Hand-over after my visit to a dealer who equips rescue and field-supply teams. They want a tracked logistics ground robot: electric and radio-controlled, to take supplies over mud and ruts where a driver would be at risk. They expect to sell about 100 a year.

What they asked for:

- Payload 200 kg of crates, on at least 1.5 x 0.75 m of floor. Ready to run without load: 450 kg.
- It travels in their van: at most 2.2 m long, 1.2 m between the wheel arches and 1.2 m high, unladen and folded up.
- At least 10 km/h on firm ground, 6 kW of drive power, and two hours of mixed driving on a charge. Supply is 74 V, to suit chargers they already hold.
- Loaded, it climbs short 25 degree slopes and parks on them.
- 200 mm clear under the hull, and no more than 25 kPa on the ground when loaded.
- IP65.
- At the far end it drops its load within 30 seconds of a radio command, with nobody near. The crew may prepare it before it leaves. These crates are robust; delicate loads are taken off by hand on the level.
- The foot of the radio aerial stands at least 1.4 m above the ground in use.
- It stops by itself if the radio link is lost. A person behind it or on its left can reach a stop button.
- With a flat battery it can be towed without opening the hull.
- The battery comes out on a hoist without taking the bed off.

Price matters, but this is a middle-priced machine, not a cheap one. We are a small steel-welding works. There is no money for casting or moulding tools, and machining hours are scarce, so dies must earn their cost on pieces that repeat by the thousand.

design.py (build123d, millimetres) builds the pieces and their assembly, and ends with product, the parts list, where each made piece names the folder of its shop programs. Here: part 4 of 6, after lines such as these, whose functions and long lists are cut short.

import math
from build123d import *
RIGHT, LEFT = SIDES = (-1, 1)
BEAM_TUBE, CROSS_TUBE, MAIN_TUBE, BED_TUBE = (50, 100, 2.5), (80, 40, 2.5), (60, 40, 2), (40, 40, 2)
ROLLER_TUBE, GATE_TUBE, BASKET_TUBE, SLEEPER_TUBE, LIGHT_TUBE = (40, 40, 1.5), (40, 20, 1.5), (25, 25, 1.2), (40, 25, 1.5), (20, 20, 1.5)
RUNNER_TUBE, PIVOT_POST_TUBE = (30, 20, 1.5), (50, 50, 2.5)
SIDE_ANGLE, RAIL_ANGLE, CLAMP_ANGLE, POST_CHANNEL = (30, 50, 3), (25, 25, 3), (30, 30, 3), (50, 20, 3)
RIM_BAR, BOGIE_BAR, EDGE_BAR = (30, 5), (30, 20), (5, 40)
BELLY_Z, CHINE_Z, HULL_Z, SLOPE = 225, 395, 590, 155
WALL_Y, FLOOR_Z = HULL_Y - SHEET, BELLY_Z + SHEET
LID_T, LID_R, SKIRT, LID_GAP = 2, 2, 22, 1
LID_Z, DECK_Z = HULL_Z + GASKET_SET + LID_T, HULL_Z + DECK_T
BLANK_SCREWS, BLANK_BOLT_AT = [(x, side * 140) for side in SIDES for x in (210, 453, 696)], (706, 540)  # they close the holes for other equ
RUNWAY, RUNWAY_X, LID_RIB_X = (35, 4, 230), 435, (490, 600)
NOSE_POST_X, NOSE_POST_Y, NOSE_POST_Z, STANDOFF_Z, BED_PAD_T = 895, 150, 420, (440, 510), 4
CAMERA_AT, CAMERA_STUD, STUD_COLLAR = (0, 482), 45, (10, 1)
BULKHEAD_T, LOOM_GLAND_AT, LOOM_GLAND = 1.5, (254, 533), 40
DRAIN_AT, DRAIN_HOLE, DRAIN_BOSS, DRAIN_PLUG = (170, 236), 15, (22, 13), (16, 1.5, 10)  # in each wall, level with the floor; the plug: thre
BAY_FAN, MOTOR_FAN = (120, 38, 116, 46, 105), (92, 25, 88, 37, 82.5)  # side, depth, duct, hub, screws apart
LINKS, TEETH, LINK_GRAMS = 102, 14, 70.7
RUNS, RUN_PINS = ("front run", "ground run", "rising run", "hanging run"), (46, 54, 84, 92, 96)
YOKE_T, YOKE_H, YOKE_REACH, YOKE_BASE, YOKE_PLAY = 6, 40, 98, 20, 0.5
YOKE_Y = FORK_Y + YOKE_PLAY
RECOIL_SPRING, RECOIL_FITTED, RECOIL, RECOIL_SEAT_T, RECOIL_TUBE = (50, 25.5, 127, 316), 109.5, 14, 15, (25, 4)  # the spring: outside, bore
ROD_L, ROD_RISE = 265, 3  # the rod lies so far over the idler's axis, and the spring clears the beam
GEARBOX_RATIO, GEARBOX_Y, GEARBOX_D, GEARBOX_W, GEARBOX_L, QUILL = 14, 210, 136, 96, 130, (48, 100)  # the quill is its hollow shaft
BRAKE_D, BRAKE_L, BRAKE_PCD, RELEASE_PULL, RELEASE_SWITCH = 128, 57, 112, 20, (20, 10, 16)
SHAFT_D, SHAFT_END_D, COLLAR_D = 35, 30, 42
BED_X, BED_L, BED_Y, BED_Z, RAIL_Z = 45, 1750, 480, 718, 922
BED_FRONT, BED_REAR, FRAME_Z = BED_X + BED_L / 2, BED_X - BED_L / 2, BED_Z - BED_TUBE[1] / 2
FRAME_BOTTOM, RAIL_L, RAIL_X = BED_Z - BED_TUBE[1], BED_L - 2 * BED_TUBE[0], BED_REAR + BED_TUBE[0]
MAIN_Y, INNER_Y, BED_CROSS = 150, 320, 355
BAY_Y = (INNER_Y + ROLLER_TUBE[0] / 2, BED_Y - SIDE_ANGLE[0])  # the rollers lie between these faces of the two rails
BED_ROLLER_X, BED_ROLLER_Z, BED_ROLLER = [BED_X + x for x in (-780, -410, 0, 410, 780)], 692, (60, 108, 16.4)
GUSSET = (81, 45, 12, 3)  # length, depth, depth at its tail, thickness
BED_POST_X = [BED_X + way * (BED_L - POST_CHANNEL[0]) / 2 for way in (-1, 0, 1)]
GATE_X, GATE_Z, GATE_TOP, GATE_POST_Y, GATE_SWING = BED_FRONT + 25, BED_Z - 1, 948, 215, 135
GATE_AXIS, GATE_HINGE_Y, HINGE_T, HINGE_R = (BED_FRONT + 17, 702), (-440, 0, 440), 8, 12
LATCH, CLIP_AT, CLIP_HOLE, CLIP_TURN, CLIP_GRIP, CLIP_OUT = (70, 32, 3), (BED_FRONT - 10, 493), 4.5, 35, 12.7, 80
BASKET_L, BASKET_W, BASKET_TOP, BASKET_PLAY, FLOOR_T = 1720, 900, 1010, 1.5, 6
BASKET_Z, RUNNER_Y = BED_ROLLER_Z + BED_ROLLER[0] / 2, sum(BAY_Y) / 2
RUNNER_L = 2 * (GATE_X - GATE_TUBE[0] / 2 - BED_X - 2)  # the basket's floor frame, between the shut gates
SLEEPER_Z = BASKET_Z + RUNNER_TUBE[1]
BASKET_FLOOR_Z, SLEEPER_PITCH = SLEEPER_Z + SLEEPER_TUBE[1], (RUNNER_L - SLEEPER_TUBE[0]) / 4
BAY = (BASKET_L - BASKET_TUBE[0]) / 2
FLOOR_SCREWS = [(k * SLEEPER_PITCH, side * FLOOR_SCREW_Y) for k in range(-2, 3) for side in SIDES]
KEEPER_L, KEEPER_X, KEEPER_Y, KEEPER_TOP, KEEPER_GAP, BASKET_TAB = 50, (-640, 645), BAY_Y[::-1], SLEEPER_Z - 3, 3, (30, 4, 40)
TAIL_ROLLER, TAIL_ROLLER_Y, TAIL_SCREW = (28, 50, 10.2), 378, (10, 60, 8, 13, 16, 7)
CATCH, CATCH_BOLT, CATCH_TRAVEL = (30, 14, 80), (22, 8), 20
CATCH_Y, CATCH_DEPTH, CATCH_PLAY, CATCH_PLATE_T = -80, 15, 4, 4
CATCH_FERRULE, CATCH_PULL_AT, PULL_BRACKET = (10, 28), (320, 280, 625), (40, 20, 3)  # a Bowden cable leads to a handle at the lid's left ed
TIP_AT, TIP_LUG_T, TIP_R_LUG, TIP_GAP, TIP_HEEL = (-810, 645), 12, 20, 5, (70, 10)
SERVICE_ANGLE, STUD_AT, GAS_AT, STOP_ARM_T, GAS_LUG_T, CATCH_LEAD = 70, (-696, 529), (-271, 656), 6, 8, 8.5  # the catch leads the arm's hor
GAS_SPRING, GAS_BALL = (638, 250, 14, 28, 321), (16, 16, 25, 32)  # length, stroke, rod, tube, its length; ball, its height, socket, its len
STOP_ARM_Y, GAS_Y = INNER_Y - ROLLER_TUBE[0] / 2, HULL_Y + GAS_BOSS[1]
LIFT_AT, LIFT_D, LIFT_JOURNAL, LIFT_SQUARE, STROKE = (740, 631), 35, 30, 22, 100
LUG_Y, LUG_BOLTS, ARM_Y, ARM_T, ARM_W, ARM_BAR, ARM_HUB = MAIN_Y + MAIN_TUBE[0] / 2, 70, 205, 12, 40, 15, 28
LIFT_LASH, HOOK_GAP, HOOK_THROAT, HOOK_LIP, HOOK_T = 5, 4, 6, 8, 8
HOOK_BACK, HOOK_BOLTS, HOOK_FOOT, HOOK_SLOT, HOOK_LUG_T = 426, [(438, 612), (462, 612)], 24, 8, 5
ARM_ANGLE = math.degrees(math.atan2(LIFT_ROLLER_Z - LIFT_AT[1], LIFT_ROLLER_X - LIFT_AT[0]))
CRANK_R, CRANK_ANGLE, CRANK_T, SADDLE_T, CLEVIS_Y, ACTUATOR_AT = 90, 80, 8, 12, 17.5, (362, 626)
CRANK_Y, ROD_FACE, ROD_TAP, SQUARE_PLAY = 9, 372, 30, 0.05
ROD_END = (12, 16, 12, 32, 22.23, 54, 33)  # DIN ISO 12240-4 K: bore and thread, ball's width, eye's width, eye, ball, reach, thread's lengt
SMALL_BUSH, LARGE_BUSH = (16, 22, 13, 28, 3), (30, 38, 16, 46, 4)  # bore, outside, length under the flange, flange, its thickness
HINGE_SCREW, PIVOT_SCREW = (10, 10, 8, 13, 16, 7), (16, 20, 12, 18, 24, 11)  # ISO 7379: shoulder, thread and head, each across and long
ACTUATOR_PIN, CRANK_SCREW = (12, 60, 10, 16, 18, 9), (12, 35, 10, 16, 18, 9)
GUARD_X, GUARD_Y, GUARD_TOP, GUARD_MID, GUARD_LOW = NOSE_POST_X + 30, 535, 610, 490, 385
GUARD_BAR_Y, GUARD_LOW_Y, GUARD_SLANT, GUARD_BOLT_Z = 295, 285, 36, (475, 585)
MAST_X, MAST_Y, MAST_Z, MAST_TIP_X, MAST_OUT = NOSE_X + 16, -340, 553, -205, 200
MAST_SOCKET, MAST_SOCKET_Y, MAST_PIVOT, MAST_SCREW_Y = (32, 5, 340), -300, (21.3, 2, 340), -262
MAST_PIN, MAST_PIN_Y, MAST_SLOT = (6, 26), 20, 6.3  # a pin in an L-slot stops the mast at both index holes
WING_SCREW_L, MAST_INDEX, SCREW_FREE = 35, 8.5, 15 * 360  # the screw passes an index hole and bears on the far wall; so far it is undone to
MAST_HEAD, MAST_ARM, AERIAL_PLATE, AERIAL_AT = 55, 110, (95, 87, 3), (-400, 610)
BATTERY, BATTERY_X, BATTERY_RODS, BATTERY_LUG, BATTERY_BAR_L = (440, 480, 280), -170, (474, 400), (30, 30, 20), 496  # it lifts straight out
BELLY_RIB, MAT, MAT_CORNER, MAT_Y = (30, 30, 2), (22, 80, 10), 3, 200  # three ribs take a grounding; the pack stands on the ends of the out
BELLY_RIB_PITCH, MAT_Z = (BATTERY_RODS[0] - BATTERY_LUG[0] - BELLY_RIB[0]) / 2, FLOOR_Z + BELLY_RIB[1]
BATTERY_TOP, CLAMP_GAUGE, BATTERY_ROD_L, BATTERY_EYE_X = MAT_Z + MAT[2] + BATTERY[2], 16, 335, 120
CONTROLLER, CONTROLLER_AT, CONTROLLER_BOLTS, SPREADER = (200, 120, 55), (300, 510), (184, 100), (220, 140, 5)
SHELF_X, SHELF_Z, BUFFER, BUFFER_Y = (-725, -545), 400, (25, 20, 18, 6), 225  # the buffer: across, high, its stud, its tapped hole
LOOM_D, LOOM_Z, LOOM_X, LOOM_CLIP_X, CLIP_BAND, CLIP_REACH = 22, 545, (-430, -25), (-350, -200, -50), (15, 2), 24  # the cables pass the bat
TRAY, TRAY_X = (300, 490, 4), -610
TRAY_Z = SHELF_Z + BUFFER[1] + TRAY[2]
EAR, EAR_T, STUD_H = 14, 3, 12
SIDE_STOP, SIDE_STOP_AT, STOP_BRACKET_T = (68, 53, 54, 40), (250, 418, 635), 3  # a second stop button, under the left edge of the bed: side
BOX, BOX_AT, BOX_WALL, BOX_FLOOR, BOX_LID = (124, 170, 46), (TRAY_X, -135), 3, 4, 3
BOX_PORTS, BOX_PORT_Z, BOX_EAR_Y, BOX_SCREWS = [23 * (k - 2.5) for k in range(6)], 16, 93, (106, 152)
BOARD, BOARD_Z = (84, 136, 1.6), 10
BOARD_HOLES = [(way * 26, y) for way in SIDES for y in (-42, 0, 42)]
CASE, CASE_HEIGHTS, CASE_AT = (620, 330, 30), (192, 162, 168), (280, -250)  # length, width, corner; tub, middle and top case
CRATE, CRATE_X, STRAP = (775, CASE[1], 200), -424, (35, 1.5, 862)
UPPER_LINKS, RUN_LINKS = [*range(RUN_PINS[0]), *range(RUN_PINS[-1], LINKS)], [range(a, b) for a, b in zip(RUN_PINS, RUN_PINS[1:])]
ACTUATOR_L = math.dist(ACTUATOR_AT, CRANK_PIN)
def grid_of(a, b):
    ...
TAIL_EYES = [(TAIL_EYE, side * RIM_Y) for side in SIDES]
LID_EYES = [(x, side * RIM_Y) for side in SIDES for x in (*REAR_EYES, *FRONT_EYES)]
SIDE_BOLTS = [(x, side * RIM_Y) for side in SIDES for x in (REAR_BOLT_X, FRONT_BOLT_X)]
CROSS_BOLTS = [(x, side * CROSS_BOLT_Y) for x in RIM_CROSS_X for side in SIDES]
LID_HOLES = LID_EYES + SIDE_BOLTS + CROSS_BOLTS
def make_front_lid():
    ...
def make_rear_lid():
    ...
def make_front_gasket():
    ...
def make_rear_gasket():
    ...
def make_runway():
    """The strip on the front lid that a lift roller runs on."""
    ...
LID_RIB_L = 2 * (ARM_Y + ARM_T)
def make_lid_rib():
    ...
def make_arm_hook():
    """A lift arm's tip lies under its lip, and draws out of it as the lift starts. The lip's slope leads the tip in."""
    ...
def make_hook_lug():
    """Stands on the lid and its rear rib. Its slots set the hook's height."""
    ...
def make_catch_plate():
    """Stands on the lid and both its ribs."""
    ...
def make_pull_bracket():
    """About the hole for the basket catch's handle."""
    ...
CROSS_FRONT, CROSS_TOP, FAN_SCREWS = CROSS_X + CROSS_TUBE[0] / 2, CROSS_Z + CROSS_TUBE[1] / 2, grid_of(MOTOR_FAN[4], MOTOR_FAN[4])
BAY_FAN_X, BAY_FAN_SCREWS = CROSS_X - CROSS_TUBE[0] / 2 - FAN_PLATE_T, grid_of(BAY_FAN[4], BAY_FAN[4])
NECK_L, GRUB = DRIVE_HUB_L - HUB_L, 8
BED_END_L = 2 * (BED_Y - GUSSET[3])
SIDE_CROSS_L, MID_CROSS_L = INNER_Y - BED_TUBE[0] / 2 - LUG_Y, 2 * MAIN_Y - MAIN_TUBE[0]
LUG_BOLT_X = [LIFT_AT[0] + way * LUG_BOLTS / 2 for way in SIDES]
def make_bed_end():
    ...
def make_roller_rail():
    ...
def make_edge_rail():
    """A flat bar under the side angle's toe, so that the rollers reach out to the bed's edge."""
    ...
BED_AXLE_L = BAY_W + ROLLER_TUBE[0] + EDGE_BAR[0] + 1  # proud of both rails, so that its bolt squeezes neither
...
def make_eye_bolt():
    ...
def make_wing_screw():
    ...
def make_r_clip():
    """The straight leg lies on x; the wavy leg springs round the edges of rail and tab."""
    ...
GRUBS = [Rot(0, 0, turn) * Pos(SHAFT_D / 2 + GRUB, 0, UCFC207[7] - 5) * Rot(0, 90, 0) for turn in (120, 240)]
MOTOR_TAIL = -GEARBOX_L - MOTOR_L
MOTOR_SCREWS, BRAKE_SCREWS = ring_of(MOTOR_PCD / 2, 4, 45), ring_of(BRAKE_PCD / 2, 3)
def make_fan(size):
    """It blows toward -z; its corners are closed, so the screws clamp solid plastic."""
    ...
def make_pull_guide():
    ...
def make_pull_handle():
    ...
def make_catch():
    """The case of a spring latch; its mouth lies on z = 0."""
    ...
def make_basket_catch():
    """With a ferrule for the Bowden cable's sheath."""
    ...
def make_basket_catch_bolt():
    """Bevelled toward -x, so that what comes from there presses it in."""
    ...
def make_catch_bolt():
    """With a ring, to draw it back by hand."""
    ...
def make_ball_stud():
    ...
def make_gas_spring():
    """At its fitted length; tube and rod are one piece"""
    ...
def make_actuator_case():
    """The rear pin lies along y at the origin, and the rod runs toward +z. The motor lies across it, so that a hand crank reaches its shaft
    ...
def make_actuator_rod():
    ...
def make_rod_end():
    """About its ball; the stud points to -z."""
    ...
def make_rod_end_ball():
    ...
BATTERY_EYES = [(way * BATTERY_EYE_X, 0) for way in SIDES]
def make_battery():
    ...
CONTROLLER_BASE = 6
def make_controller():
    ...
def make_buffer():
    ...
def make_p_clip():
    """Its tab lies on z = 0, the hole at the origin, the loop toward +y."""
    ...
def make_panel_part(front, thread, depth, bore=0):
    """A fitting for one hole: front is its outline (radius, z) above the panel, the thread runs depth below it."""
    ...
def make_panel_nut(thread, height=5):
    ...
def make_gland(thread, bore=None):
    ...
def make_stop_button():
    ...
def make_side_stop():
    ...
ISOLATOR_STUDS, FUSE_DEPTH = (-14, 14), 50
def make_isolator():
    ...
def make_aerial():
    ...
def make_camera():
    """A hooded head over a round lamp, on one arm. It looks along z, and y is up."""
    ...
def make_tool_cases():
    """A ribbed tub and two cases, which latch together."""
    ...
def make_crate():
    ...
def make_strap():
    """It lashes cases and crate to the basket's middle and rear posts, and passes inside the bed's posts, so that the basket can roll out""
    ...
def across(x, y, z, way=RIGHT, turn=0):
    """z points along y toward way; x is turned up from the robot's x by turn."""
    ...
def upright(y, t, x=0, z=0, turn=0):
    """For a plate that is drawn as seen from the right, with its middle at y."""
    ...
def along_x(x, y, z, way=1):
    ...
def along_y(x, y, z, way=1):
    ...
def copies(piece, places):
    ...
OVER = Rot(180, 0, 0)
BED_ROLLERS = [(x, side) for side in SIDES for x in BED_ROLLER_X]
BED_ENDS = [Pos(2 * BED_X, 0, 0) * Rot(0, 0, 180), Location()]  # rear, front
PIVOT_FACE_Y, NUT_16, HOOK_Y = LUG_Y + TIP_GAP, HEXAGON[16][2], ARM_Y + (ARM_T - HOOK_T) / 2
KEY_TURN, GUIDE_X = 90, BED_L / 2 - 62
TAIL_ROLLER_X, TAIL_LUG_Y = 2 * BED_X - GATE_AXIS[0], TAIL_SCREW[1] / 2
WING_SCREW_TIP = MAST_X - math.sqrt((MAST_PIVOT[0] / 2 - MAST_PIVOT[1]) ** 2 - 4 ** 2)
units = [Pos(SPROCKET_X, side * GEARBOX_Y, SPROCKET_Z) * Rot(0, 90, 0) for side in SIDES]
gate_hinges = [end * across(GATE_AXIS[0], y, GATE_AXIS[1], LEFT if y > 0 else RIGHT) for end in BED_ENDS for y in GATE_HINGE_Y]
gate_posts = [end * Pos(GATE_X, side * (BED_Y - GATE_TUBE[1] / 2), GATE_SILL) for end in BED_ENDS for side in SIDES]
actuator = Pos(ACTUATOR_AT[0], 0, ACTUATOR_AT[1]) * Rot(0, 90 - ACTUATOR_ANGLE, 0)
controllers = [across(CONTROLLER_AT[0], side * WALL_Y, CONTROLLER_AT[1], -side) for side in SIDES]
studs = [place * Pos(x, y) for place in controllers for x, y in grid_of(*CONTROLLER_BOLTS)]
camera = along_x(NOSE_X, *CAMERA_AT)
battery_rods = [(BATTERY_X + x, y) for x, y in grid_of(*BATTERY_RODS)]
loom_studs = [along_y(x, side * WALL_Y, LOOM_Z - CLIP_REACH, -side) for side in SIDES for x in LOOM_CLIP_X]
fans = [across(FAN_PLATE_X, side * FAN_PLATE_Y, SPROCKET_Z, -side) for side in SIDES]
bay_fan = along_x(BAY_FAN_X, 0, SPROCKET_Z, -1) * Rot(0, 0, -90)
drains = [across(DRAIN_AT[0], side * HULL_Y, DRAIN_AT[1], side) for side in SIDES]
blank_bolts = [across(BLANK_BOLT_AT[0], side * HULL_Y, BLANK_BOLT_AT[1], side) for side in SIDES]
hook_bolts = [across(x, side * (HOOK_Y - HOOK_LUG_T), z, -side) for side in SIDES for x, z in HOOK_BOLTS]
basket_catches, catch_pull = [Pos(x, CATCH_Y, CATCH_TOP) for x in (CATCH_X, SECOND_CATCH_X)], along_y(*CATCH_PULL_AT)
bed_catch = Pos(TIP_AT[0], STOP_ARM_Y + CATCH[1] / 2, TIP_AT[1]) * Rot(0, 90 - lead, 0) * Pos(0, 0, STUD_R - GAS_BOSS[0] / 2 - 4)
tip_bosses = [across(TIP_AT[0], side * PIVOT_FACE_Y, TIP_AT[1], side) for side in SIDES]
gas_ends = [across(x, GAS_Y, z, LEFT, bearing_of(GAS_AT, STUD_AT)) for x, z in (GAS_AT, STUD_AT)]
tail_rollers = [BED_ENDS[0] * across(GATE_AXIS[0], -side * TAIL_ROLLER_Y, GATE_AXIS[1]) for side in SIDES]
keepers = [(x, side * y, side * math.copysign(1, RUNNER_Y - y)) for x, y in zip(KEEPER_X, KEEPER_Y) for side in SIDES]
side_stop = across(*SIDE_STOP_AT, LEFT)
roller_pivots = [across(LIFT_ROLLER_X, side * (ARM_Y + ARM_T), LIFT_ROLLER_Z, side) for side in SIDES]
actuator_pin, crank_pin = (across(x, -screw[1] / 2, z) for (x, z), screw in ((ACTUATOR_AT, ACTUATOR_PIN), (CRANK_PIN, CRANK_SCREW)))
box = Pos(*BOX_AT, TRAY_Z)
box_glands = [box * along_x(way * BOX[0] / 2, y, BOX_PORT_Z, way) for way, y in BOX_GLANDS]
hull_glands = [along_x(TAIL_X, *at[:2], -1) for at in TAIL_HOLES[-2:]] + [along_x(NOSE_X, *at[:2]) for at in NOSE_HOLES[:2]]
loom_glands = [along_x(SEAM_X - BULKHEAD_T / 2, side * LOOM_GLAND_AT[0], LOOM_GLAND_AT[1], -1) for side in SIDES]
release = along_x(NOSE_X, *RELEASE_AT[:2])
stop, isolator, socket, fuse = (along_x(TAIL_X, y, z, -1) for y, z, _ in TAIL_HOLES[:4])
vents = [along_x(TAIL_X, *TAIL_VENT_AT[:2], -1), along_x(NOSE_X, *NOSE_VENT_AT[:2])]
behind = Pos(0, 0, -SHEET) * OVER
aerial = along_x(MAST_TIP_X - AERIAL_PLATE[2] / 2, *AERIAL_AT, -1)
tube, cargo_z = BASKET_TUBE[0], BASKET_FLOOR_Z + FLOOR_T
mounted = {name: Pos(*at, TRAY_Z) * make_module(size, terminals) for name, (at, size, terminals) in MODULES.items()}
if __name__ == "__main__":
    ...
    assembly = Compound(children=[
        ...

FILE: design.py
        *copies(make_screw(6, 70, 10, 6), [place * Pos(x, y, MOTOR_TAIL - BRAKE_L) * OVER for place in units for x, y in BRAKE_SCREWS]),  # Brake screw
        *copies(make_fan(MOTOR_FAN), fans),  # Fan
        *copies(make_hex_bolt(4, 30), [place * Pos(x, y, MOTOR_FAN[1]) for place in fans for x, y in FAN_SCREWS]),  # Fan screw
        bay_fan * make_fan(BAY_FAN),  # Bay fan-1
        *copies(make_hex_bolt(4, 45), [bay_fan * Pos(x, y, BAY_FAN[1]) for x, y in BAY_FAN_SCREWS]),  # Bay fan screw
        release * make_pull_guide(),  # Brake release-1
        release * behind * make_panel_nut(16),  # Brake release nut-1
        release * make_pull_handle(),  # Release handle-1

        *copies(make_battery_mat(), [Pos(BATTERY_X + x, y, MAT_Z) for x, y in grid_of(2 * BELLY_RIB_PITCH, 2 * MAT_Y)]),  # Battery mat
        Pos(BATTERY_X, 0, MAT_Z + MAT[2]) * make_battery(),  # Battery-1
        *copies(make_eye_bolt(), [Pos(BATTERY_X + x, y, BATTERY_TOP) for x, y in BATTERY_EYES]),  # Battery eye
        *copies(make_rod(8, BATTERY_ROD_L), [Pos(x, y, FLOOR_Z + BATTERY_ROD_L + 2) for x, y in battery_rods]),  # Battery rod
        *copies(make_battery_bar(), [along_x(BATTERY_X + side * BATTERY_BAR_L / 2, side * (BATTERY_RODS[1] / 2 + CLAMP_GAUGE), BATTERY_TOP, -side) for side in SIDES]),  # Battery bar
        *copies(make_nut(8), [Pos(x, y, BATTERY_TOP + CLAMP_ANGLE[2]) for x, y in battery_rods]),  # Battery nut
        *copies(make_spreader(), controllers),  # Spreader
        *copies(make_controller(), [place * Pos(0, 0, SPREADER[2]) for place in controllers]),  # Controller
        *copies(make_nut(6), [place * Pos(0, 0, SPREADER[2] + CONTROLLER_BASE) for place in studs]),  # Controller nut
        *copies(make_buffer(), [Pos(x, y, SHELF_Z) for x, y in BUFFER_AT]),  # Tray buffer
        *copies(make_p_clip(), [place * Pos(0, 0, STUD_COLLAR[1]) for place in loom_studs]),  # Loom clip
        *copies(make_nut(6), [place * Pos(0, 0, STUD_COLLAR[1] + CLIP_BAND[1]) for place in loom_studs]),  # Loom nut
        Pos(0, 0, TRAY_Z - TRAY[2]) * make_tray(),  # Tray-1
        *copies(make_screw(6, 8, 10, 6), [Pos(x, y, TRAY_Z) for x, y in BUFFER_AT]),  # Tray screw
        mounted["Receiver"],  # Receiver-1
        mounted["Lift relay"],  # Lift relay-1
        mounted["Precharge resistor"],  # Precharge resistor-1
        mounted["Precharge relay"],  # Precharge relay-1
        mounted["Converter"],  # Converter-1
        mounted["Minus busbar"],  # Minus busbar-1
        mounted["Contactor"],  # Contactor-1
        mounted["Plus busbar"],  # Plus busbar-1
        mounted["Main fuse"],  # Main fuse-1
        mounted["Charge fuse"],  # Charge fuse-1
        mounted["Charge relay"],  # Charge relay-1
        *copies(make_screw(5, 10, 8.5, 5), [Pos(x, y, TRAY_Z + EAR_T) for x, y in TRAY_SCREWS]),  # Module screw
        box * make_control_box(),  # Control box-1
        box * Pos(0, 0, BOX[2]) * make_control_box_lid(),  # Control box lid-1
        box * Pos(0, 0, BOARD_Z) * make_control_board(),  # Control board-1
        *copies(make_screw(2.9, 9.5, 5.5, 2.4), [box * Pos(x, y, BOARD_Z + BOARD[2]) for x, y in BOARD_HOLES]),  # Board screw
        *copies(make_screw(2.9, 13, 5.5, 2.4), [box * Pos(x, y, BOX[2] + BOX_LID) for x, y in grid_of(*BOX_SCREWS)]),  # Box screw
        *copies(make_gland(12), box_glands),  # Box gland
        *copies(make_panel_nut(12), [place * Pos(0, 0, -BOX_WALL) * OVER for place in box_glands]),  # Box gland nut
        *copies(make_gland(16), hull_glands),  # Hull gland
        *copies(make_panel_nut(16), [place * behind for place in hull_glands]),  # Hull gland nut
        *copies(make_gland(LOOM_GLAND, LOOM_D + 1), loom_glands),  # Loom gland
        *copies(make_panel_nut(LOOM_GLAND), [place * Pos(0, 0, -BULKHEAD_T) * OVER for place in loom_glands]),  # Loom gland nut
        *copies(make_drain_plug(), [place * Pos(0, 0, DRAIN_BOSS[1]) for place in drains]),  # Drain
        *copies(make_hex_bolt(8, 16), blank_bolts),  # Blanking bolt
        *copies(make_nut(8), [place * behind for place in blank_bolts]),  # Blanking bolt nut
        stop * make_stop_button(),  # Stop button-1
        stop * behind * make_panel_nut(22),  # Stop button nut-1
        isolator * make_isolator(),  # Isolator-1
        isolator * behind * make_panel_nut(50),  # Isolator nut-1
        socket * make_panel_part([(20, 0), (20, 4), (17, 4), (17, 22)], 28, 30),  # Charge socket-1
        socket * behind * make_panel_nut(28),  # Charge socket nut-1
        fuse * make_panel_part([(13, 0), (13, 4), (11, 4), (11, 22), (9, 24)], 20, FUSE_DEPTH),  # Auxiliary fuse-1
        fuse * behind * make_panel_nut(20),  # Auxiliary fuse nut-1
        *copies(make_panel_part([(8.5, 0), (8.5, 5), (6, 7)], 12, 10), vents),  # Vent
        *copies(make_panel_nut(12), [place * behind for place in vents]),  # Vent nut
        camera * make_camera(),  # Camera-1
        *copies(make_nut(6), [camera * Pos(way * CAMERA_STUD, 0, 4) for way in SIDES]),  # Camera nut

        Pos(0, 0, HULL_Z) * make_front_gasket(),  # Front gasket-1
        Pos(0, 0, HULL_Z) * make_rear_gasket(),  # Rear gasket-1
        Pos(0, 0, LID_Z) * make_front_lid(),  # Front lid-1
        Pos(0, 0, LID_Z) * make_rear_lid(),  # Rear lid-1
        *copies(make_runway(), [along_x(RUNWAY_X, side * (ARM_Y + ARM_T + RUNWAY[0] / 2), LID_Z + RUNWAY[1] / 2) for side in SIDES]),  # Runway
        *copies(make_lid_rib(), [along_y(x, -LID_RIB_L / 2, LID_Z + BAR / 2) for x in LID_RIB_X]),  # Lid rib
        *copies(make_screw(6, 12, 10.5, 3.3, True), [Pos(x, y, LID_Z) for x, y in BLANK_SCREWS]),  # Blanking screw
        *copies(make_nut(6), [Pos(x, y, LID_Z - LID_T) * OVER for x, y in BLANK_SCREWS]),  # Blanking screw nut
        *copies(make_hook_lug(), [upright(side * (HOOK_Y - HOOK_LUG_T / 2), HOOK_LUG_T) for side in SIDES]),  # Hook lug
        *copies(make_arm_hook(), [upright(side * (HOOK_Y + HOOK_T / 2), HOOK_T) for side in SIDES]),  # Arm hook
        *copies(make_ring(*WASHER[8]), hook_bolts),  # Hook washer
        *copies(make_hex_bolt(8, 16), [place * Pos(0, 0, WASHER[8][2]) for place in hook_bolts]),  # Hook bolt
        upright(CATCH_Y - (CATCH[1] + CATCH_PLATE_T) / 2, CATCH_PLATE_T) * make_catch_plate(),  # Catch plate-1
        *copies(make_basket_catch(), basket_catches),  # Basket catch
        *copies(make_basket_catch_bolt(), basket_catches),  # Basket catch bolt
        catch_pull * Pos(0, 0, -PULL_BRACKET[2]) * make_pull_bracket(),  # Pull bracket-1
        catch_pull * make_pull_guide(),  # Catch release-1
        catch_pull * Pos(0, 0, -PULL_BRACKET[2]) * OVER * make_panel_nut(16),  # Catch release nut-1
        catch_pull * make_pull_handle(),  # Catch handle-1
        *copies(make_eye_bolt(), [Pos(x, y, DECK_Z) for x, y in TAIL_EYES] + [Pos(x, y, LID_Z) for x, y in LID_EYES]),  # Eye bolt
        *copies(make_hex_bolt(8, 16), [Pos(x, y, LID_Z) for x, y in SIDE_BOLTS + CROSS_BOLTS]),  # Lid bolt

        along_y(GUARD_X, -GUARD_END, GUARD_TOP) * make_guard_top(),  # Guard top-1
        along_y(GUARD_X, -GUARD_LOW_Y, GUARD_LOW) * make_guard_bottom(),  # Guard bottom-1
        *copies(make_guard_upright(), [Pos(GUARD_X, side * NOSE_POST_Y, GUARD_LOW + BAR / 2) for side in SIDES]),  # Guard upright
        *copies(make_guard_sleeve(), [along_x(GUARD_X - BAR / 2, side * NOSE_POST_Y, z) for side in SIDES for z in GUARD_BOLT_Z]),  # Guard sleeve
        *copies(make_guard_wing(), [along_y(GUARD_X, side * GUARD_END, GUARD_MID, -side) for side in SIDES]),  # Guard wing
        *copies(make_guard_cap(), [along_y(GUARD_X, side * GUARD_END, z, side) for z in (GUARD_TOP, GUARD_MID) for side in SIDES]),  # Guard cap
        *copies(make_guard_bar(), [Pos(GUARD_X, side * y, GUARD_MID + BAR / 2) for side in SIDES for y in (GUARD_BAR_Y, GUARD_Y - BAR / 2)]),  # Guard bar
        *copies(make_guard_brace(), [Pos(GUARD_X, side * GUARD_LOW_Y, GUARD_LOW) * Rot(0, 0, -90 * side) * Rot(0, GUARD_SLANT - 90, 0) for side in SIDES]),  # Guard brace
        *copies(make_hex_bolt(8, 75), [along_x(GUARD_X + BAR / 2, side * NOSE_POST_Y, z) for side in SIDES for z in GUARD_BOLT_Z]),  # Guard bolt
        *copies(make_nut(8), [along_x(NOSE_POST_X - BED_TUBE[0] / 2, side * NOSE_POST_Y, z, -1) for side in SIDES for z in GUARD_BOLT_Z]),  # Guard nut

        along_y(MAST_X, MAST_HEAD_Y, MAST_Z) * make_mast_pivot(),  # Mast pivot-1
        along_y(MAST_X, MAST_HEAD_Y, MAST_Z, RIGHT) * make_mast_head(),  # Mast head-1
        along_x(MAST_TIP_X + BAR / 2, MAST_Y, MAST_Z) * make_mast_bar(),  # Mast bar-1
        along_y(MAST_TIP_X, MAST_Y + BAR / 2, MAST_Z, RIGHT) * make_mast_arm(),  # Mast arm-1
        along_x(MAST_TIP_X - AERIAL_PLATE[2] / 2, *AERIAL_AT) * make_aerial_plate(),  # Aerial plate-1
        aerial * make_aerial(),  # Aerial-1
        aerial * Pos(0, 0, -AERIAL_PLATE[2]) * OVER * make_panel_nut(20, 12),  # Aerial nut-1
        along_x(WING_SCREW_TIP + WING_SCREW_L, MAST_SCREW_Y, MAST_Z) * make_wing_screw(),  # Wing screw-1
        along_x(MAST_X + MAST_SOCKET[0] / 2, MAST_PIN_Y, MAST_Z) * make_spring_pin(),  # Mast pin-1

        *copies(make_bed_end(), [end * along_y(BED_FRONT - BED_TUBE[0] / 2, -BED_END_L / 2, FRAME_Z) for end in BED_ENDS]),  # Bed end
        *copies(make_main_rail(), [along_x(RAIL_X, side * MAIN_Y, FRAME_Z) for side in SIDES]),  # Main rail
        *copies(make_rail_sleeve(), [across(x, side * LUG_Y, FRAME_Z, -side) for side in SIDES for x in LUG_BOLT_X]),  # Rail sleeve
        *copies(make_roller_rail(), [along_x(RAIL_X, side * INNER_Y, FRAME_Z) for side in SIDES]),  # Roller rail
        *copies(make_edge_rail(), [along_x(RAIL_X, side * (BAY_Y[1] + EDGE_BAR[0] / 2), FRAME_Z) for side in SIDES]),  # Edge rail
        *copies(make_middle_cross_piece(), [along_y(BED_X + end * BED_CROSS, -MID_CROSS_L / 2, FRAME_Z) for end in SIDES]),  # Middle cross piece
        *copies(make_side_cross_piece(), [along_y(BED_X + end * BED_CROSS, side * LUG_Y, FRAME_Z, side) for side in SIDES for end in SIDES]),  # Side cross piece
        *copies(make_side_angle(), [along_x(BED_X + side * BED_L / 2, side * BED_Y, BED_Z, -side) for side in SIDES]),  # Side angle
        *copies(make_bed_post(), [Pos(x, side * BED_Y, BED_Z) * Rot(0, 0, 90 - 90 * side) for side in SIDES for x in BED_POST_X]),  # Bed post
        *copies(make_top_rail(), [along_x(BED_X + side * BED_L / 2, side * RAIL_Y, RAIL_Z, -side) * Rot(0, 0, 180) for side in SIDES]),  # Top rail
        *copies(make_gusset(), [end * upright(side * (BED_Y - GUSSET[3] / 2), GUSSET[3], BED_FRONT, BED_Z) for end in BED_ENDS for side in SIDES]),  # Gusset

        *copies(make_hinge_lug(), [end * upright(y + (1 if y <= 0 else -1) * HINGE_T / 2, HINGE_T, *GATE_AXIS) for end in BED_ENDS for y in GATE_HINGE_Y]),  # Hinge lug
        *copies(make_hinge_lug(), [place * Pos(0, 0, side * TAIL_LUG_Y - HINGE_T / 2) for place, side in zip(tail_rollers, SIDES)]),  # Hinge lug
        *copies(make_roller_lug(), [place * Pos(0, 0, -side * TAIL_LUG_Y - HINGE_T / 2) for place, side in zip(tail_rollers, SIDES)]),  # Roller lug
        *copies(make_tail_roller(), [place * Pos(0, 0, -TAIL_ROLLER[1] / 2) for place in tail_rollers]),  # Tail roller
        *copies(make_shoulder_screw(*TAIL_SCREW), [across(TAIL_ROLLER_X, side * (TAIL_ROLLER_Y - TAIL_LUG_Y - HINGE_T / 2), GATE_AXIS[1], -side) for side in SIDES]),  # Tail roller screw
        *copies(make_thin_nut(8), [across(TAIL_ROLLER_X, side * (TAIL_ROLLER_Y + TAIL_LUG_Y + HINGE_T / 2), GATE_AXIS[1], side) for side in SIDES]),  # Tail roller nut
        *copies(make_rear_guide(), [Pos(BED_X - GUIDE_X, side * GUIDE_Y, GUIDE_Z) * Rot(0, 0, 90 - 90 * side) for side in SIDES]),  # Rear guide
        *copies(make_front_guide(), [Pos(BED_X + GUIDE_X, side * GUIDE_Y, GUIDE_Z) * Rot(0, 0, 90 - 90 * side) for side in SIDES]),  # Front guide
        *copies(make_basket_keeper(), [along_x(x + way * KEEPER_L / 2, y, KEEPER_TOP, -way) * Rot(0, 0, 180) for x, y, way in keepers]),  # Basket keeper
        along_y(SIDE_STOP_AT[0], BAY_Y[0], FRAME_Z) * make_stop_stay(),  # Stop stay-1
        side_stop * Pos(0, 0, -STOP_BRACKET_T) * Rot(0, 0, 180) * make_stop_bracket(),  # Stop bracket-1
        side_stop * make_side_stop(),  # Side stop-1
        *copies(make_screw(4, 10, 7, 4), [side_stop * Pos(x, y, -STOP_BRACKET_T) * OVER for x, y in STOP_SCREWS]),  # Stop screw
        *copies(make_tip_lug(), [upright(side * (LUG_Y - TIP_LUG_T / 2), TIP_LUG_T) for side in SIDES]),  # Tip lug
        *copies(make_actuator_lug(), [upright(side * (CLEVIS_Y + SADDLE_T / 2), SADDLE_T) for side in SIDES]),  # Actuator lug
        *copies(make_bush(*SMALL_BUSH), [across(TIP_AT[0], side * LUG_Y, TIP_AT[1], side) for side in SIDES]),  # Tip bush
        *copies(make_shoulder_screw(*PIVOT_SCREW), [place * OVER * Pos(0, 0, PIVOT_SCREW[1]) for place in tip_bosses]),  # Tip screw
        upright(STOP_ARM_Y - GAS_LUG_T / 2, GAS_LUG_T) * make_gas_lug(),  # Gas lug-1
        *copies(make_ball_stud(), gas_ends),  # Ball stud
        gas_ends[0] * make_gas_spring(),  # Gas spring-1
        upright(STOP_ARM_Y - STOP_ARM_T / 2, STOP_ARM_T) * make_stop_arm(),  # Stop arm-1
        upright(STOP_ARM_Y + STOP_ARM_T / 2, STOP_ARM_T) * make_stop_horn(),  # Stop horn-1
        *copies(make_hex_bolt(8, 12), [across(x, STOP_ARM_Y + STOP_ARM_T, z, LEFT) for x, z in HORN_HOLES]),  # Horn bolt
        bed_catch * make_catch(),  # Catch-1
        bed_catch * make_catch_bolt(),  # Catch bolt-1
        *copies(make_bed_axle(), [upright(side * BED_AXLE_Y, BED_AXLE_L, x, BED_ROLLER_Z) for x, side in BED_ROLLERS]),  # Bed axle
        *copies(make_bed_roller(), [upright(side * RUNNER_Y, BED_ROLLER[1], x, BED_ROLLER_Z) for x, side in BED_ROLLERS]),  # Bed roller
        *copies(make_hex_bolt(12, 180, 36), [across(x, side * (BED_AXLE_Y + BED_AXLE_L / 2), BED_ROLLER_Z, side) for x, side in BED_ROLLERS]),  # Bed roller bolt
        *copies(make_nut(12), [across(x, side * (BED_AXLE_Y - BED_AXLE_L / 2), BED_ROLLER_Z, -side) for x, side in BED_ROLLERS]),  # Bed roller nut

        *copies(make_gate_rail(), [end * along_y(GATE_X, -GATE_RAIL_L / 2, GATE_SILL - GATE_TUBE[1] / 2) for end in BED_ENDS]),  # Gate rail
        *copies(make_gate_post(), gate_posts),  # Gate post
        *copies(make_gate_cap(), [end * along_y(GATE_X, side * GATE_RAIL_L / 2, GATE_SILL - GATE_TUBE[1] / 2, side) for end in BED_ENDS for side in SIDES] + [post * Pos(0, 0, GATE_POST_L) for post in gate_posts]),  # Gate cap
        *copies(make_gate_bar(), [end * Pos(GATE_BAR_X, side * GATE_POST_Y, GATE_SILL) for end in BED_ENDS for side in SIDES]),  # Gate bar
        *copies(make_gate_top_rail(), [end * along_y(GATE_BAR_X, -GATE_TOP_L / 2, GATE_SILL + GATE_BAR_L + BAR / 2) for end in BED_ENDS]),  # Gate top rail
        *copies(make_gate_lug(), [end * upright(y - (1 if y <= 0 else -1) * (HINGE_T / 2 + 1), HINGE_T, *GATE_AXIS) for end in BED_ENDS for y in GATE_HINGE_Y]),  # Gate lug
        *copies(make_latch_tab(), [end * Pos(CLIP_AT[0], side * CLIP_AT[1], RAIL_Z + LATCH[2] / 2) * Rot(90 - 90 * side, 0, 0) * Pos(0, 0, -LATCH[2] / 2) for end in BED_ENDS for side in SIDES]),  # Latch tab
        *copies(make_shoulder_screw(*HINGE_SCREW), [place * Pos(0, 0, HINGE_SCREW[1]) for place in gate_hinges]),  # Hinge screw
        *copies(make_thin_nut(8), [place * Pos(0, 0, -HINGE_T) * OVER for place in gate_hinges]),  # Hinge nut
        *copies(make_r_clip(), [end * Pos(CLIP_AT[0], side * CLIP_AT[1], RAIL_Z) * Rot(0, 0, 90 - 90 * side + side * CLIP_TURN) * Rot(0, 90, 0) for end in BED_ENDS for side in SIDES]),  # Gate clip

        *copies(make_lift_lug(), [upright(side * (LUG_Y + TIP_LUG_T / 2), TIP_LUG_T) for side in SIDES]),  # Lift lug
        *copies(make_bush(*LARGE_BUSH), [across(LIFT_AT[0], side * LUG_Y, LIFT_AT[1], -side) for side in SIDES]),  # Lift bush
        *copies(make_hex_bolt(10, 90), [across(x, side * (LUG_Y + TIP_LUG_T), FRAME_Z, side) for side in SIDES for x in LUG_BOLT_X]),  # Lift lug bolt
        *copies(make_nut(10), [across(x, side * (LUG_Y - MAIN_TUBE[0]), FRAME_Z, -side) for side in SIDES for x in LUG_BOLT_X]),  # Lift lug nut
        upright(0, 2 * LIFT_HALF, *LIFT_AT, ARM_ANGLE) * make_lift_shaft(),  # Lift shaft-1
        *copies(make_lift_crank(), [upright(side * (CRANK_Y + CRANK_T / 2), CRANK_T, *LIFT_AT, CRANK_ANGLE) for side in SIDES]),  # Lift crank
        *copies(make_lift_arm(), [upright(side * (ARM_Y + ARM_T / 2), ARM_T, *LIFT_AT, ARM_ANGLE) for side in SIDES]),  # Lift arm
        *copies(make_lift_roller(), [place * Pos(0, 0, SMALL_BUSH[4] + 0.5) for place in roller_pivots]),  # Lift roller
        *copies(make_bush(*SMALL_BUSH), [place * Pos(0, 0, SMALL_BUSH[4] + 0.5) * OVER for place in roller_pivots]),  # Roller bush
        *copies(make_shoulder_screw(*PIVOT_SCREW), [place * Pos(0, 0, PIVOT_SCREW[1]) for place in roller_pivots]),  # Lift roller screw
        *copies(make_thin_nut(12), [place * Pos(0, 0, -ARM_T) * OVER for place in roller_pivots]),  # Lift roller nut
        actuator * make_actuator_case(),  # Actuator-1
        actuator * make_actuator_rod(),  # Actuator rod-1
        actuator * Pos(0, 0, ACTUATOR_L) * make_rod_end(),  # Rod end-1
        actuator * Pos(0, 0, ACTUATOR_L) * make_rod_end_ball(),  # Rod end ball-1
        actuator * Pos(0, 0, ROD_FACE) * make_thin_nut(ROD_END[0]),  # Rod end nut-1
        actuator_pin * make_shoulder_screw(*ACTUATOR_PIN),  # Actuator bolt-1
        crank_pin * make_shoulder_screw(*CRANK_SCREW),  # Crank pin-1
        *copies(make_nut(10), [actuator_pin * Pos(0, 0, -ACTUATOR_PIN[1]) * OVER, crank_pin * Pos(0, 0, -CRANK_SCREW[1]) * OVER]),  # Actuator nut

        *copies(make_basket_sleeper(), [along_y(BED_X + k * SLEEPER_PITCH, -SLEEPER_L / 2, SLEEPER_Z + tube / 2) for k in range(-2, 3)]),  # Basket sleeper
        *copies(make_basket_spine(), [along_x(BED_X + k * SLEEPER_PITCH + SLEEPER_TUBE[0] / 2, 0, SLEEPER_Z + tube / 2) for k in range(-2, 2)]),  # Basket spine
        *copies(make_basket_cross_bar(), [along_y(BED_X + end * BAY, -BASKET_BAR_L / 2, BASKET_TOP - tube / 2) for end in SIDES]),  # Basket cross bar
        *copies(make_basket_cap(), [along_y(BED_X + end * BAY, side * BASKET_BAR_L / 2, BASKET_TOP - tube / 2, side) for end in SIDES for side in SIDES]),  # Basket cap
        *copies(make_basket_runner(), [along_x(BED_X - RUNNER_L / 2, side * RUNNER_Y, BASKET_Z + RUNNER_TUBE[1] / 2) for side in SIDES]),  # Basket runner
        *copies(make_basket_sill(), [along_x(BED_X - RUNNER_L / 2, side * (BASKET_W - tube) / 2, SLEEPER_Z + tube / 2) for side in SIDES]),  # Basket sill
        *copies(make_basket_tab(), [along_x(x - BASKET_TAB[2] / 2, math.copysign(RUNNER_Y, y) - way * (RUNNER_TUBE[0] + BASKET_TAB[0]) / 2, BASKET_TAB_Z) for x, y, way in keepers]),  # Basket tab
        *copies(make_basket_post(), [Pos(BED_X + k * BAY, side * (BASKET_W - tube) / 2, BASKET_FLOOR_Z) for side in SIDES for k in (-1, 0, 1)]),  # Basket post
        *copies(make_basket_rail(), [along_x(BED_X - BASKET_SIDE_L / 2, side * (BASKET_W - tube) / 2, BASKET_TOP - tube / 2) for side in SIDES]),  # Basket rail
        Pos(BED_X, 0, BASKET_FLOOR_Z) * make_basket_floor(),  # Basket floor-1
        *copies(make_screw(4.2, 16, 8, 3.5), [Pos(BED_X + x, y, cargo_z) for x, y in FLOOR_SCREWS]),  # Floor screw
        Pos(*CASE_AT, cargo_z) * make_tool_cases(),  # Tool case-1
        Pos(CRATE_X, CASE_AT[1], cargo_z) * make_crate(),  # Crate-1
        Pos(0, 0, STRAP[2]) * make_strap(),  # Strap-1
    ])


    def some(piece, *numbers):
        return [f"{piece}-{n}" for n in numbers]

    def every(piece, count):
        return some(piece, *range(1, count + 1))

    def share(k, **pieces):
        """The k-th lot of each piece, so many to a lot."""
        return [name for piece, per in pieces.items() for name in some(piece.replace("_", " "), *range(k * per + 1, (k + 1) * per + 1))]

    def cleat(k, link):
        """The cleat on that link of the k-th track."""
        return f"{('Plain', 'Horned')[link % 2]} cleat-{(k * LINKS + link) // 2 + 1}"

    def joined(how, firsts, seconds):
        """Each of firsts to its share of seconds."""
        return [[a, seconds[k * len(seconds) // len(firsts)], how] for k, a in enumerate(firsts)]

    def crossed(how, firsts, seconds):
        return [[a, b, how] for a in firsts for b in seconds]

    def made(material, finish, *names):
        return {name: {"folder": name.lower().replace(" ", "_"), "material": material, "finish": finish} for name in names}

    def bought(what, finish, material, threads=None, **grams):
        return {name.replace("_", " "): {"bought": what, "finish": finish, "material": material, "grams": g, **({"threads": threads} if threads else {})} for name, g in grams.items()}

    def standard(what, *names):
        return {name: {"bought": what} for name in names}

    def thread(male, d, z0, z1, at=(0, 0), pitch=None):
        return {"male": male, "d": d, "pitch": pitch or PITCH[d], "from": [*at, z0], "to": [*at, z1]}

    def fitting(what, finish, material, name, grams, d, depth, nut_height=5):
        nut_grams = round(make_panel_nut(d, nut_height).volume * 0.0085, 1)
        return {**bought(what, finish, material, [thread(True, d, -depth, 0, pitch=1.5)], **{name: grams}),
                **bought(f"panel nut M{d} x 1.5", "nickel brass", "brass", [thread(False, d, 0, nut_height, pitch=1.5)], **{name + "_nut": nut_grams})}

    def shoulder_screw(size, **grams):
        d, shoulder, m, length = size[:4]
        return bought(f"shoulder screw ISO7379 {d} x {shoulder}, M{m}, 12.9, zinc flake", ZINC, "steel", [thread(True, m, -shoulder - length, -shoulder)], **grams)

    def put(names, *moves):
        return {"put": [names] if isinstance(names, str) else names, **({"path": [list(m) for m in moves]} if moves else {})}

    def each(names, *moves):
        return [put(name, *moves) for name in names]

    def aside(name, steps):
        return {"group": name, "steps": steps}

    def group(name, steps, *moves):
        return [aside(name, steps), put("@" + name, *moves)]

    def X(n): return (n, 0, 0)
    def Y(n): return (0, n, 0)
    def Z(n): return (0, 0, n)

    def outward(angle, n):
        return (n * math.cos(math.radians(angle)), 0, n * math.sin(math.radians(angle)))

    def hinge(name, on, at, axis=(0, 1, 0), **more):
        return {"name": name, "type": "hinge", "on": on, "moves": name, "at": list(at), "axis": list(axis), **more}

    def slide(name, on, at, axis, travel, **more):
        return {"name": name, "type": "slide", "on": on, "moves": name, "at": list(at), "axis": list(axis), "range": list(travel), **more}

    GREEN, GREY, ZINC, STEEL = "#3d5c3b paint", "#8c8f8d paint", "zinc steel", "mild steel S235"
    ACTUATOR = f"electric linear actuator 24 V 7.5 A, 10000 N, 5 mm/s, stroke {STROKE}, self-locking, end switches with signal contacts, cross motor with hand crank, rod tapped M12, IP66"
    GEARBOX = f"shaft-mounted helical bevel gearbox {GEARBOX_RATIO}:1, 250 N m, 400 N m peak, hollow shaft {SHAFT_END_D}, oil-filled, with torque arm"
    MOTOR = "brushless motor 72 V 3 kW, 9.5 N m, 20 N m peak, 5000 rpm, finned, IP65, Hall and winding sensors"
    GAS = f"gas spring 14/28, stroke {GAS_SPRING[1]}, length {GAS_SPRING[0]}, 2000 N, ball sockets"
    BRAKE = "spring-applied brake, sprung to 11 N m, 24 V 25 W, bore 20, IP65, with hand release for a cable and its switch, NC 24 V 5 A"
    RELEASE, CATCH_RELEASE = (f"twist-to-lock pull handle M16 with {cables}, sealed" for cables in ("two Bowden cables", "a Bowden cable"))
    SPRING_LATCH, CABLE_LATCH = (f"weld-on spring latch, bevelled bolt {CATCH_BOLT[0]} x {CATCH_BOLT[1]}, travel {CATCH_TRAVEL}, with {pull}" for pull in ("pull ring", "ferrule for a Bowden cable"))
    CHAIN = {"Track chain": UPPER_LINKS, **{f"Chain {run}": links for run, links in zip(RUNS, RUN_LINKS)}}
    BALL_JOINT = "rod end DIN ISO 12240-4 K, bore 12, male thread M12, maintenance-free"
    pieces = {
        **made(STEEL, GREEN, "Bulkhead", "Cross gusset", "Rim bar", "Rim cross bar", "Tail deck", "Deck rib", "Deck skirt", "Lid boss", "Pivot post", "Pivot post cap", "Pivot boss", "Cross tube", "Cross tube cap", "Tow lug", "Tow rib", "Post standoff", "Nose post", "Nose post cap", "Post sleeve",
               "Torque cheek", "Fan plate", "Bay fan plate", "Drain boss", "Roller sleeve", "Switch cheek", "Doubler", "Shelf", "Battery lug", "Mast socket", "Socket boss", "Mast rest", "Beam", "Bogie post", "Beam stub", "Beam cap", "Beam tab", "Pivot sleeve", "Drive fork", "Fork tie",
               "Rocker", "Bogie bar", "Yoke leg", "Yoke base", "Bearing cap", "Front lid", "Rear lid", "Runway", "Lid rib", "Hook lug", "Pull bracket", "Catch plate", "Mast pivot", "Mast head", "Mast bar", "Mast arm", "Aerial plate",
               "Bed end", "Main rail", "Rail sleeve", "Roller rail", "Edge rail", "Side cross piece", "Side angle", "Bed post", "Top rail", "Gusset", "Hinge lug", "Tip lug",
               "Gas lug", "Roller lug", "Rear guide", "Front guide", "Basket keeper", "Stop stay", "Stop bracket", "Gate rail", "Gate post", "Gate top rail", "Gate bar", "Gate lug", "Gate cap", "Latch tab", "Lift lug",
               "Basket cross bar", "Basket cap", "Basket post", "Basket rail", "Basket tab"),
        **made("structural steel S355", GREEN, "Belly", "Belly rib", "Hull side", "Arm hook", "Gas boss", "Stop arm", "Stop horn", "Idler fork", "Tension anchor", "Middle cross piece", "Actuator lug", "Basket sleeper", "Basket runner", "Basket sill", "Basket spine"),
        **made(STEEL, GREY, "Guard top", "Guard bottom", "Guard upright", "Guard sleeve", "Guard wing", "Guard cap", "Guard bar", "Guard brace"),
        **made("structural steel S355", "#5e5852 paint", "Plain cleat", "Horned cleat"),
        **made(STEEL, ZINC, "Recoil seat", "Recoil tube", "Bed axle", "Pivot tube", "Pivot spacer", "Axle spacer", "Idler ring", "Idler spacer", "Drive spacer", "Retainer", "Seal carrier", "Battery bar"),
        **made("structural steel S355", GREY, "Lift shaft", "Lift crank", "Lift arm"),
        **made("structural steel S355", "#33382f paint", "Drive hub", "Idler hub"),
        **made("wear steel 450 HB", "#33382f paint", "Sprocket plate"),
        **made("alloy steel 42CrMo4", "blackened steel", "Drive shaft"),
        **made("aluminium 6061-T6", "aluminium", "Lift roller", "Tail roller"),
        **made("aluminium 5052-H32", "aluminium", "Spreader", "Tray"),
        **made("acetal (POM)", "#b39b7c plastic", "Bed roller"),
        **made("rubber NR", "black rubber", "Bogie pad", "Pad top", "Bed pad", "Battery mat"),
        **made("foam", "black foam", "Front gasket", "Rear gasket"),
        **made("plywood", "#2f3a2c paint", "Basket floor"),
        **made("PA12", "grey plastic", "Control box"),
        **made("acrylic", "clear", "Control box lid"),
        **made("FR4", "green", "Control board"),
        **bought("square flange bearing UCF204, bore 20", GREEN, "cast iron", Pivot_bearing=538),
        **bought("square flange bearing UCF204, bore 20", "bright steel", "bearing steel 100Cr6", Pivot_bearing_ring=72),
        **bought("piloted round flange bearing UCFC207, bore 35", GREEN, "cast iron", Wall_bearing=1400),
        **bought("piloted round flange bearing UCFC207, bore 35", "bright steel", "bearing steel 100Cr6",
                 [{**thread(False, GRUB, 0, 0), "from": list((grub * Pos(0, 0, -2.5)).position), "to": list((grub * Pos(0, 0, -GRUB)).position)} for grub in GRUBS], Wall_bearing_ring=216),
        **{name: entry for wheel, part, colour, grams in (("polyurethane wheel 200 x 50, aluminium centre, ball-bearing, bore 20, 800 kg", "Road_wheel", "#c98a52 plastic", (1000, 280, 260)),
                                                           ("polyurethane wheel 100 x 40, aluminium centre, ball-bearing, bore 12, 200 kg", "Return_roller", "#d9d4c6 plastic", (230, 55, 90)))
           for suffix, finish, material, g in zip(("", "_tread", "_bearings"), ("aluminium", colour, "steel"), ("aluminium", "polyurethane", "bearing steel"), grams)
           for name, entry in bought(wheel, finish, material, **{part + suffix: g}).items()},
        **bought(f"roller chain PRD-38-3000, long link, pitch 38, weldable plates, {LINKS} pitches, two of its joints open", "dark steel", "steel",
                 **{name: round(LINK_GRAMS * len(links)) for name, links in CHAIN.items()}),
        **bought("hardened joining pin for chain PRD-38, headed, with cross hole", "dark steel", "case-hardening steel", Joining_pin=17),
        "Split pin": {"bought": "split pin ISO1234 2 x 16", "finish": ZINC, "material": "steel", "grams": 0.4, "flexible": True},
        **bought("die spring ISO10243, extra heavy, {0} x {2}, {3} N/mm".format(*RECOIL_SPRING), "dark steel", "spring steel", Recoil_spring=840),
        **bought(GEARBOX, "grey paint", "aluminium", [thread(False, 8, -GEARBOX_L, 15 - GEARBOX_L, at) for at in MOTOR_SCREWS], Gearbox=4350),
        **bought(GEARBOX, "steel", "steel", Gearbox_output=2200, Gearbox_input=950),
        **bought("bonded rubber bush 12 x 30 x 34, with steel sleeves", "black rubber", "rubber", Torque_bush=70),
        **bought(MOTOR, "black paint", "aluminium", [thread(False, 6, MOTOR_TAIL, MOTOR_TAIL + 16, at) for at in BRAKE_SCREWS], Motor_stator=5800),
        **bought(MOTOR, "steel", "steel", Motor_rotor=2900),
        **bought(BRAKE, ZINC, "steel", Brake=3200, Brake_disc=255),  # 0.56 g with the load; it holds on 30 degrees
        **bought(BRAKE, "black plastic", "PA6", Release_switch=6),
        **fitting(RELEASE, ZINC, "steel", "Brake_release", 60, 16, 12),
        **bought(RELEASE, "red plastic", "PA6", Release_handle=30),
        **fitting(CATCH_RELEASE, ZINC, "steel", "Catch_release", 60, 16, 12),
        **bought(CATCH_RELEASE, "black plastic", "PA6", Catch_handle=30),
        **bought(GAS, "black paint", "steel", Gas_spring=830),
        **bought(GAS, ZINC, "steel", [thread(True, 10, -20, 0)], Ball_stud=38),
        **bought(SPRING_LATCH, GREEN, STEEL, Catch=150),
        **bought(SPRING_LATCH, "stainless steel", "stainless steel", Catch_bolt=100),
        **bought(CABLE_LATCH, GREEN, STEEL, Basket_catch=160),
        **bought(CABLE_LATCH, "stainless steel", "stainless steel", Basket_catch_bolt=90),
        **bought("slotted spring pin ISO8752 6 x 26", "blackened steel", "spring steel", Mast_pin=4),
        **bought(ACTUATOR, "aluminium", "aluminium", Actuator=3100),
        **bought(ACTUATOR, "chrome", "stainless steel", [thread(False, ROD_END[0], ROD_FACE - ROD_TAP, ROD_FACE)], Actuator_rod=820),
        **bought(BALL_JOINT, ZINC, "steel", [thread(True, ROD_END[0], -ROD_END[5], ROD_END[6] - ROD_END[5])], Rod_end=59),
        **bought(BALL_JOINT, "bright steel", "bearing steel 100Cr6", Rod_end_ball=26),
        **bought("radial shaft seal 35 x 52 x 7 with dust lip, NBR", "black rubber", "rubber", Shaft_seal=14),
        **bought("parallel key DIN6885 A 10 x 8 x 80", "steel", "steel C45", Sprocket_key=49),
        **bought("square-ended parallel key DIN6885 B 8 x 7 x 90", "steel", "steel C45", Gearbox_key=40),
        **bought("parallel key DIN6885 A 6 x 6 x 16", "steel", "steel C45", Motor_key=4),
        **bought("sintered bronze flanged bush 16 x 22 x 16", "bronze", "sintered bronze", Tip_bush=23, Roller_bush=23),
        **bought("sintered bronze flanged bush 30 x 38 x 20", "bronze", "sintered bronze", Lift_bush=72),
        **shoulder_screw(PIVOT_SCREW, Tip_screw=80, Lift_roller_screw=80),
        **shoulder_screw(HINGE_SCREW, Hinge_screw=20),
        **shoulder_screw(TAIL_SCREW, Tail_roller_screw=50),
        **shoulder_screw(ACTUATOR_PIN, Actuator_bolt=77),
        **shoulder_screw(CRANK_SCREW, Crank_pin=55),
        **bought("hexagon bolt ISO4014 M20 x 220, 8.8, zinc-plated", ZINC, "steel", [thread(True, 20, -220, -168)], Bogie_bolt=612),
        **bought("hexagon bolt ISO4014 M20 x 110, 8.8, zinc-plated", ZINC, "steel", [thread(True, 20, -110, -64)], Idler_bolt=340),
        **bought("hexagon bolt ISO4014 M12 x 170, 8.8, zinc-plated", ZINC, "steel", [thread(True, 12, -170, -134)], Roller_bolt=165),
        **bought("hexagon bolt ISO4014 M12 x 180, 8.8, zinc-plated", ZINC, "steel", [thread(True, 12, -180, -144)], Bed_roller_bolt=174),
        **bought("hexagon bolt ISO4014 M12 x 65, 8.8, zinc-plated", ZINC, "steel", [thread(True, 12, -65, -35)], Torque_bolt=72),
        **bought("eye bolt DIN580 M8, zinc-plated", ZINC, "steel", [thread(True, 8, -13, 0)], Eye_bolt=47, Battery_eye=47),
        **bought("wing screw DIN316 M8 x 35, zinc-plated", ZINC, "steel", [thread(True, 8, -WING_SCREW_L, 0)], Wing_screw=28),
        **bought("weld stud M6 x 20, ISO 13918 RD", "copper plated steel", STEEL, [thread(True, 6, 2, 20)], Controller_stud=5),
        **bought("weld stud M6 x 12, ISO 13918 RD", "copper plated steel", STEEL, [thread(True, 6, 2, 12)], Camera_stud=3, Loom_stud=3),
        **bought("taper screw plug DIN906 M16 x 1.5, hexagon socket 8", ZINC, "steel", [thread(True, DRAIN_PLUG[0], -DRAIN_PLUG[2], 0, pitch=DRAIN_PLUG[1])], Drain=12),
        **bought("rubber buffer 25 x 20, stud and tapped hole M6", "black rubber", "rubber", [thread(True, 6, -BUFFER[2], 0), thread(False, 6, BUFFER[1] - BUFFER[3], BUFFER[1])], Tray_buffer=28),
        **bought("rubber-lined loom clip for a 22 mm bundle, long tab for M6", "black rubber", "steel", Loom_clip=22),
        **bought("axial fan 92 x 92 x 25, 24 V 2.5 W, 87 m3/h, IP68", "black plastic", "PBT", Fan=85),
        **bought("axial fan 120 x 120 x 38, 24 V 17 W, 320 m3/h, 190 Pa, IP68", "black plastic", "PBT", Bay_fan=330),
        "Gate clip": {"bought": "R-clip 4 mm, 115 long, zinc-plated", "finish": ZINC, "material": "spring steel", "grams": 26, "flexible": True},
        **bought("lithium-ion battery pack 74 V 160 Ah, 20S, cased, with BMS protection, thermistors, CAN and two lifting points", "#2b4f86 paint", "steel",
                 [thread(False, 8, BATTERY[2] - 18, BATTERY[2], at) for at in BATTERY_EYES], Battery=72000),
        **bought("four-quadrant brushless motor controller 72 V, 100 V max, 150 A peak, regenerative braking, isolated 24 V 2 W logic supply and CAN, reports its bus voltage, IP66", "aluminium", "aluminium", Controller=2100),
        **bought("two-way radio 24 V 8 W, 433 MHz control and telemetry by serial line, 1.2 GHz video, one aerial port", "aluminium", "aluminium", Receiver=120),
        **bought("reversing relay 24 V 30 A, with terminals for the end switch", "black plastic", "PA6", Lift_relay=140),
        **bought("precharge resistor 100 ohm 50 W, aluminium-clad", "#c9a53a paint", "aluminium", Precharge_resistor=35),

        **bought("sealed DC relay 100 V 10 A, coil 24 V 1.5 W", "black plastic", "PA6", Precharge_relay=50),
        **bought("sealed two-pole DC relay 100 V 40 A, coil 12 V 2 W", "black plastic", "PA6", Charge_relay=120),
        **bought("isolated DC-DC converter 60-90 V to 24 V 15 A, with input fuse", "aluminium", "aluminium", Converter=520),
        **bought("busbar 250 A, four M8 studs, with cover", "black plastic", "PA6", Minus_busbar=210),
        **bought("busbar 250 A, four M8 studs, with red cover", "red plastic", "PA6", Plus_busbar=210),
        **bought("sealed DC contactor 100 V 300 A, coil 24 V 4 W", "black plastic", "PA6", Contactor=430),
        **bought("fuse 200 A 125 V DC in its holder", "grey plastic", "PA6", Main_fuse=190),
        **bought("fuse 40 A 125 V DC in its holder", "grey plastic", "PA6", Charge_fuse=45),
        **fitting("fuse 10 A 125 V DC, 10 x 38, in a panel holder with screw cap, IP67", "black plastic", "PA6", "Auxiliary_fuse", 35, 20, 12),
        **bought("camera with infrared lamp, 24 V 2 W, composite video, IP67", "black paint", "aluminium", Camera=380),
        **fitting("emergency stop button 22 mm, 40 mm head, twist release, 2 NC 24 V 6 A, IP65", "red plastic", "PA6", "Stop_button", 56, 22, 13),
        **bought("emergency stop station 68 x 68, 40 mm head, 2 NC, guard ring, IP65", "yellow plastic", "ABS", [thread(False, 4, 0, 10, at) for at in STOP_SCREWS], Side_stop=160),
        **fitting("battery isolator switch 100 V 300 A, IP67", "red plastic", "PA6", "Isolator", 260, 50, 20),
        **fitting("charging socket 100 V 30 A, two poles, two pilot contacts and an NC switch 24 V 5 A that the plug opens, with cap, IP67", "black plastic", "PA6", "Charge_socket", 70, 28, 14),
        **fitting("pressure-equalising vent M12, IP67", "black plastic", "PA6", "Vent", 4, 12, 10),
        **fitting("cable gland M12 x 1.5, IP68", "grey plastic", "PA6", "Box_gland", 4, 12, 8),
        **fitting("cable gland M16 x 1.5, IP68", "grey plastic", "PA6", "Hull_gland", 7, 16, 8),
        **fitting("cable gland M40 x 1.5 with an insert for six cables, IP68", "grey plastic", "PA6", "Loom_gland", 55, LOOM_GLAND, 8),
        **fitting("dual-band aerial 433 MHz and 1.2 GHz in a glass-fibre tube, spring base", "#9a9ea3 plastic", "glass fibre", "Aerial", 420, 20, 22, 12),
        **standard("BEARING 6204", "Idler bearing", "Idler bearing ring"),
        **standard("BEARING 6205", "Cap bearing", "Cap bearing ring"),
        **standard("ISO4017 M12x30", "Wall bearing bolt"),
        **standard("ISO4017 M10x90", "Pivot bearing bolt", "Lift lug bolt"),
        **standard("ISO4017 M10x20", "Cap bolt", "Retainer bolt"),
        **standard("ISO4017 M8x75", "Guard bolt"),
        **standard("ISO4017 M8x16", "Lid bolt", "Hook bolt", "Blanking bolt"),
        **standard("ISO4017 M8x12", "Horn bolt"),
        **standard("ISO4017 M4x45", "Bay fan screw"),
        **standard("ISO4017 M4x30", "Fan screw"),
        **standard("ISO10642 M10x35", "Pad screw"),
        **standard("ISO7380 M6x12", "Blanking screw"),
        **standard("ISO4762 M8x25", "Motor screw"),
        **standard("ISO4762 M6x70", "Brake screw"),
        **standard("ISO4762 M6x8", "Tray screw"),
        **standard("ISO4762 M4x10", "Stop screw"),
        **standard("ISO4762 M5x10", "Module screw"),
        **standard("TAPPING 2.9x9.5", "Board screw"),
        **standard("TAPPING 2.9x13", "Box screw"),
        **standard("TAPPING 4.2x16", "Floor screw"),
        **standard(f"ROD M16x{ROD_L}", "Tension rod"),
        **standard(f"ROD M8x{BATTERY_ROD_L}", "Battery rod"),
        **standard("ISO4026 M8x8", "Grub screw"),
        **standard("ISO4032 M16", "Tension nut"),
        **standard("ISO4032 M12", "Torque nut"),
        **standard("ISO7040 M20", "Bogie nut", "Idler nut"),
        **standard("ISO7040 M16", "Anchor nut"),
        **standard("ISO7040 M12", "Roller nut", "Bed roller nut"),
        **standard("ISO7040 M10", "Pivot bearing nut", "Lift lug nut", "Actuator nut"),
        **standard("ISO7040 M8", "Battery nut", "Guard nut", "Blanking bolt nut"),
        **standard("ISO7040 M6", "Controller nut", "Camera nut", "Loom nut", "Blanking screw nut"),
        **standard("ISO4035 M16", "Jam nut"),
        **standard("ISO4035 M12", "Lift roller nut", "Rod end nut"),
        **standard("ISO4035 M8", "Hinge nut", "Tail roller nut"),
        **standard("ISO7089 M20", "Wheel washer"),
        **standard("ISO7089 M12", "Roller washer", "Wall bearing washer"),
        **standard("ISO7089 M10", "Cap washer"),
        **standard("ISO7089 M8", "Hook washer"),
        "Tool case": {"bought": "three stacking tool cases 620 x 330, latched together", "finish": "#34363b plastic", "material": "PP", "grams": 8500, "prop": True},
        "Crate": {"bought": "transport crate 775 x 330 x 200", "finish": "#34363b plastic", "material": "PP", "grams": 4000, "prop": True},
        "Strap": {"bought": "lashing strap 35 mm", "finish": "orange fabric", "material": "fabric", "grams": 250, "prop": True},
    }
    pieces["Battery lug"]["threads"] = [thread(False, 8, 0, BATTERY_LUG[2])]
    pieces["Yoke base"]["threads"] = [{**thread(False, 16, 0, 0), "from": [-YOKE_BASE / 2, ROD_RISE, YOKE_Y], "to": [YOKE_BASE / 2, ROD_RISE, YOKE_Y]}]

    # All welds are MAG but the studs'; the hull's run unbroken, and are dressed flush under the gaskets.
    # Screws in tapped holes and the battery rods get thread-locking fluid, and plugs and blanking screws a sealant, which are not listed
    bosses = every("Lid boss", len(LID_HOLES + TAIL_EYES))
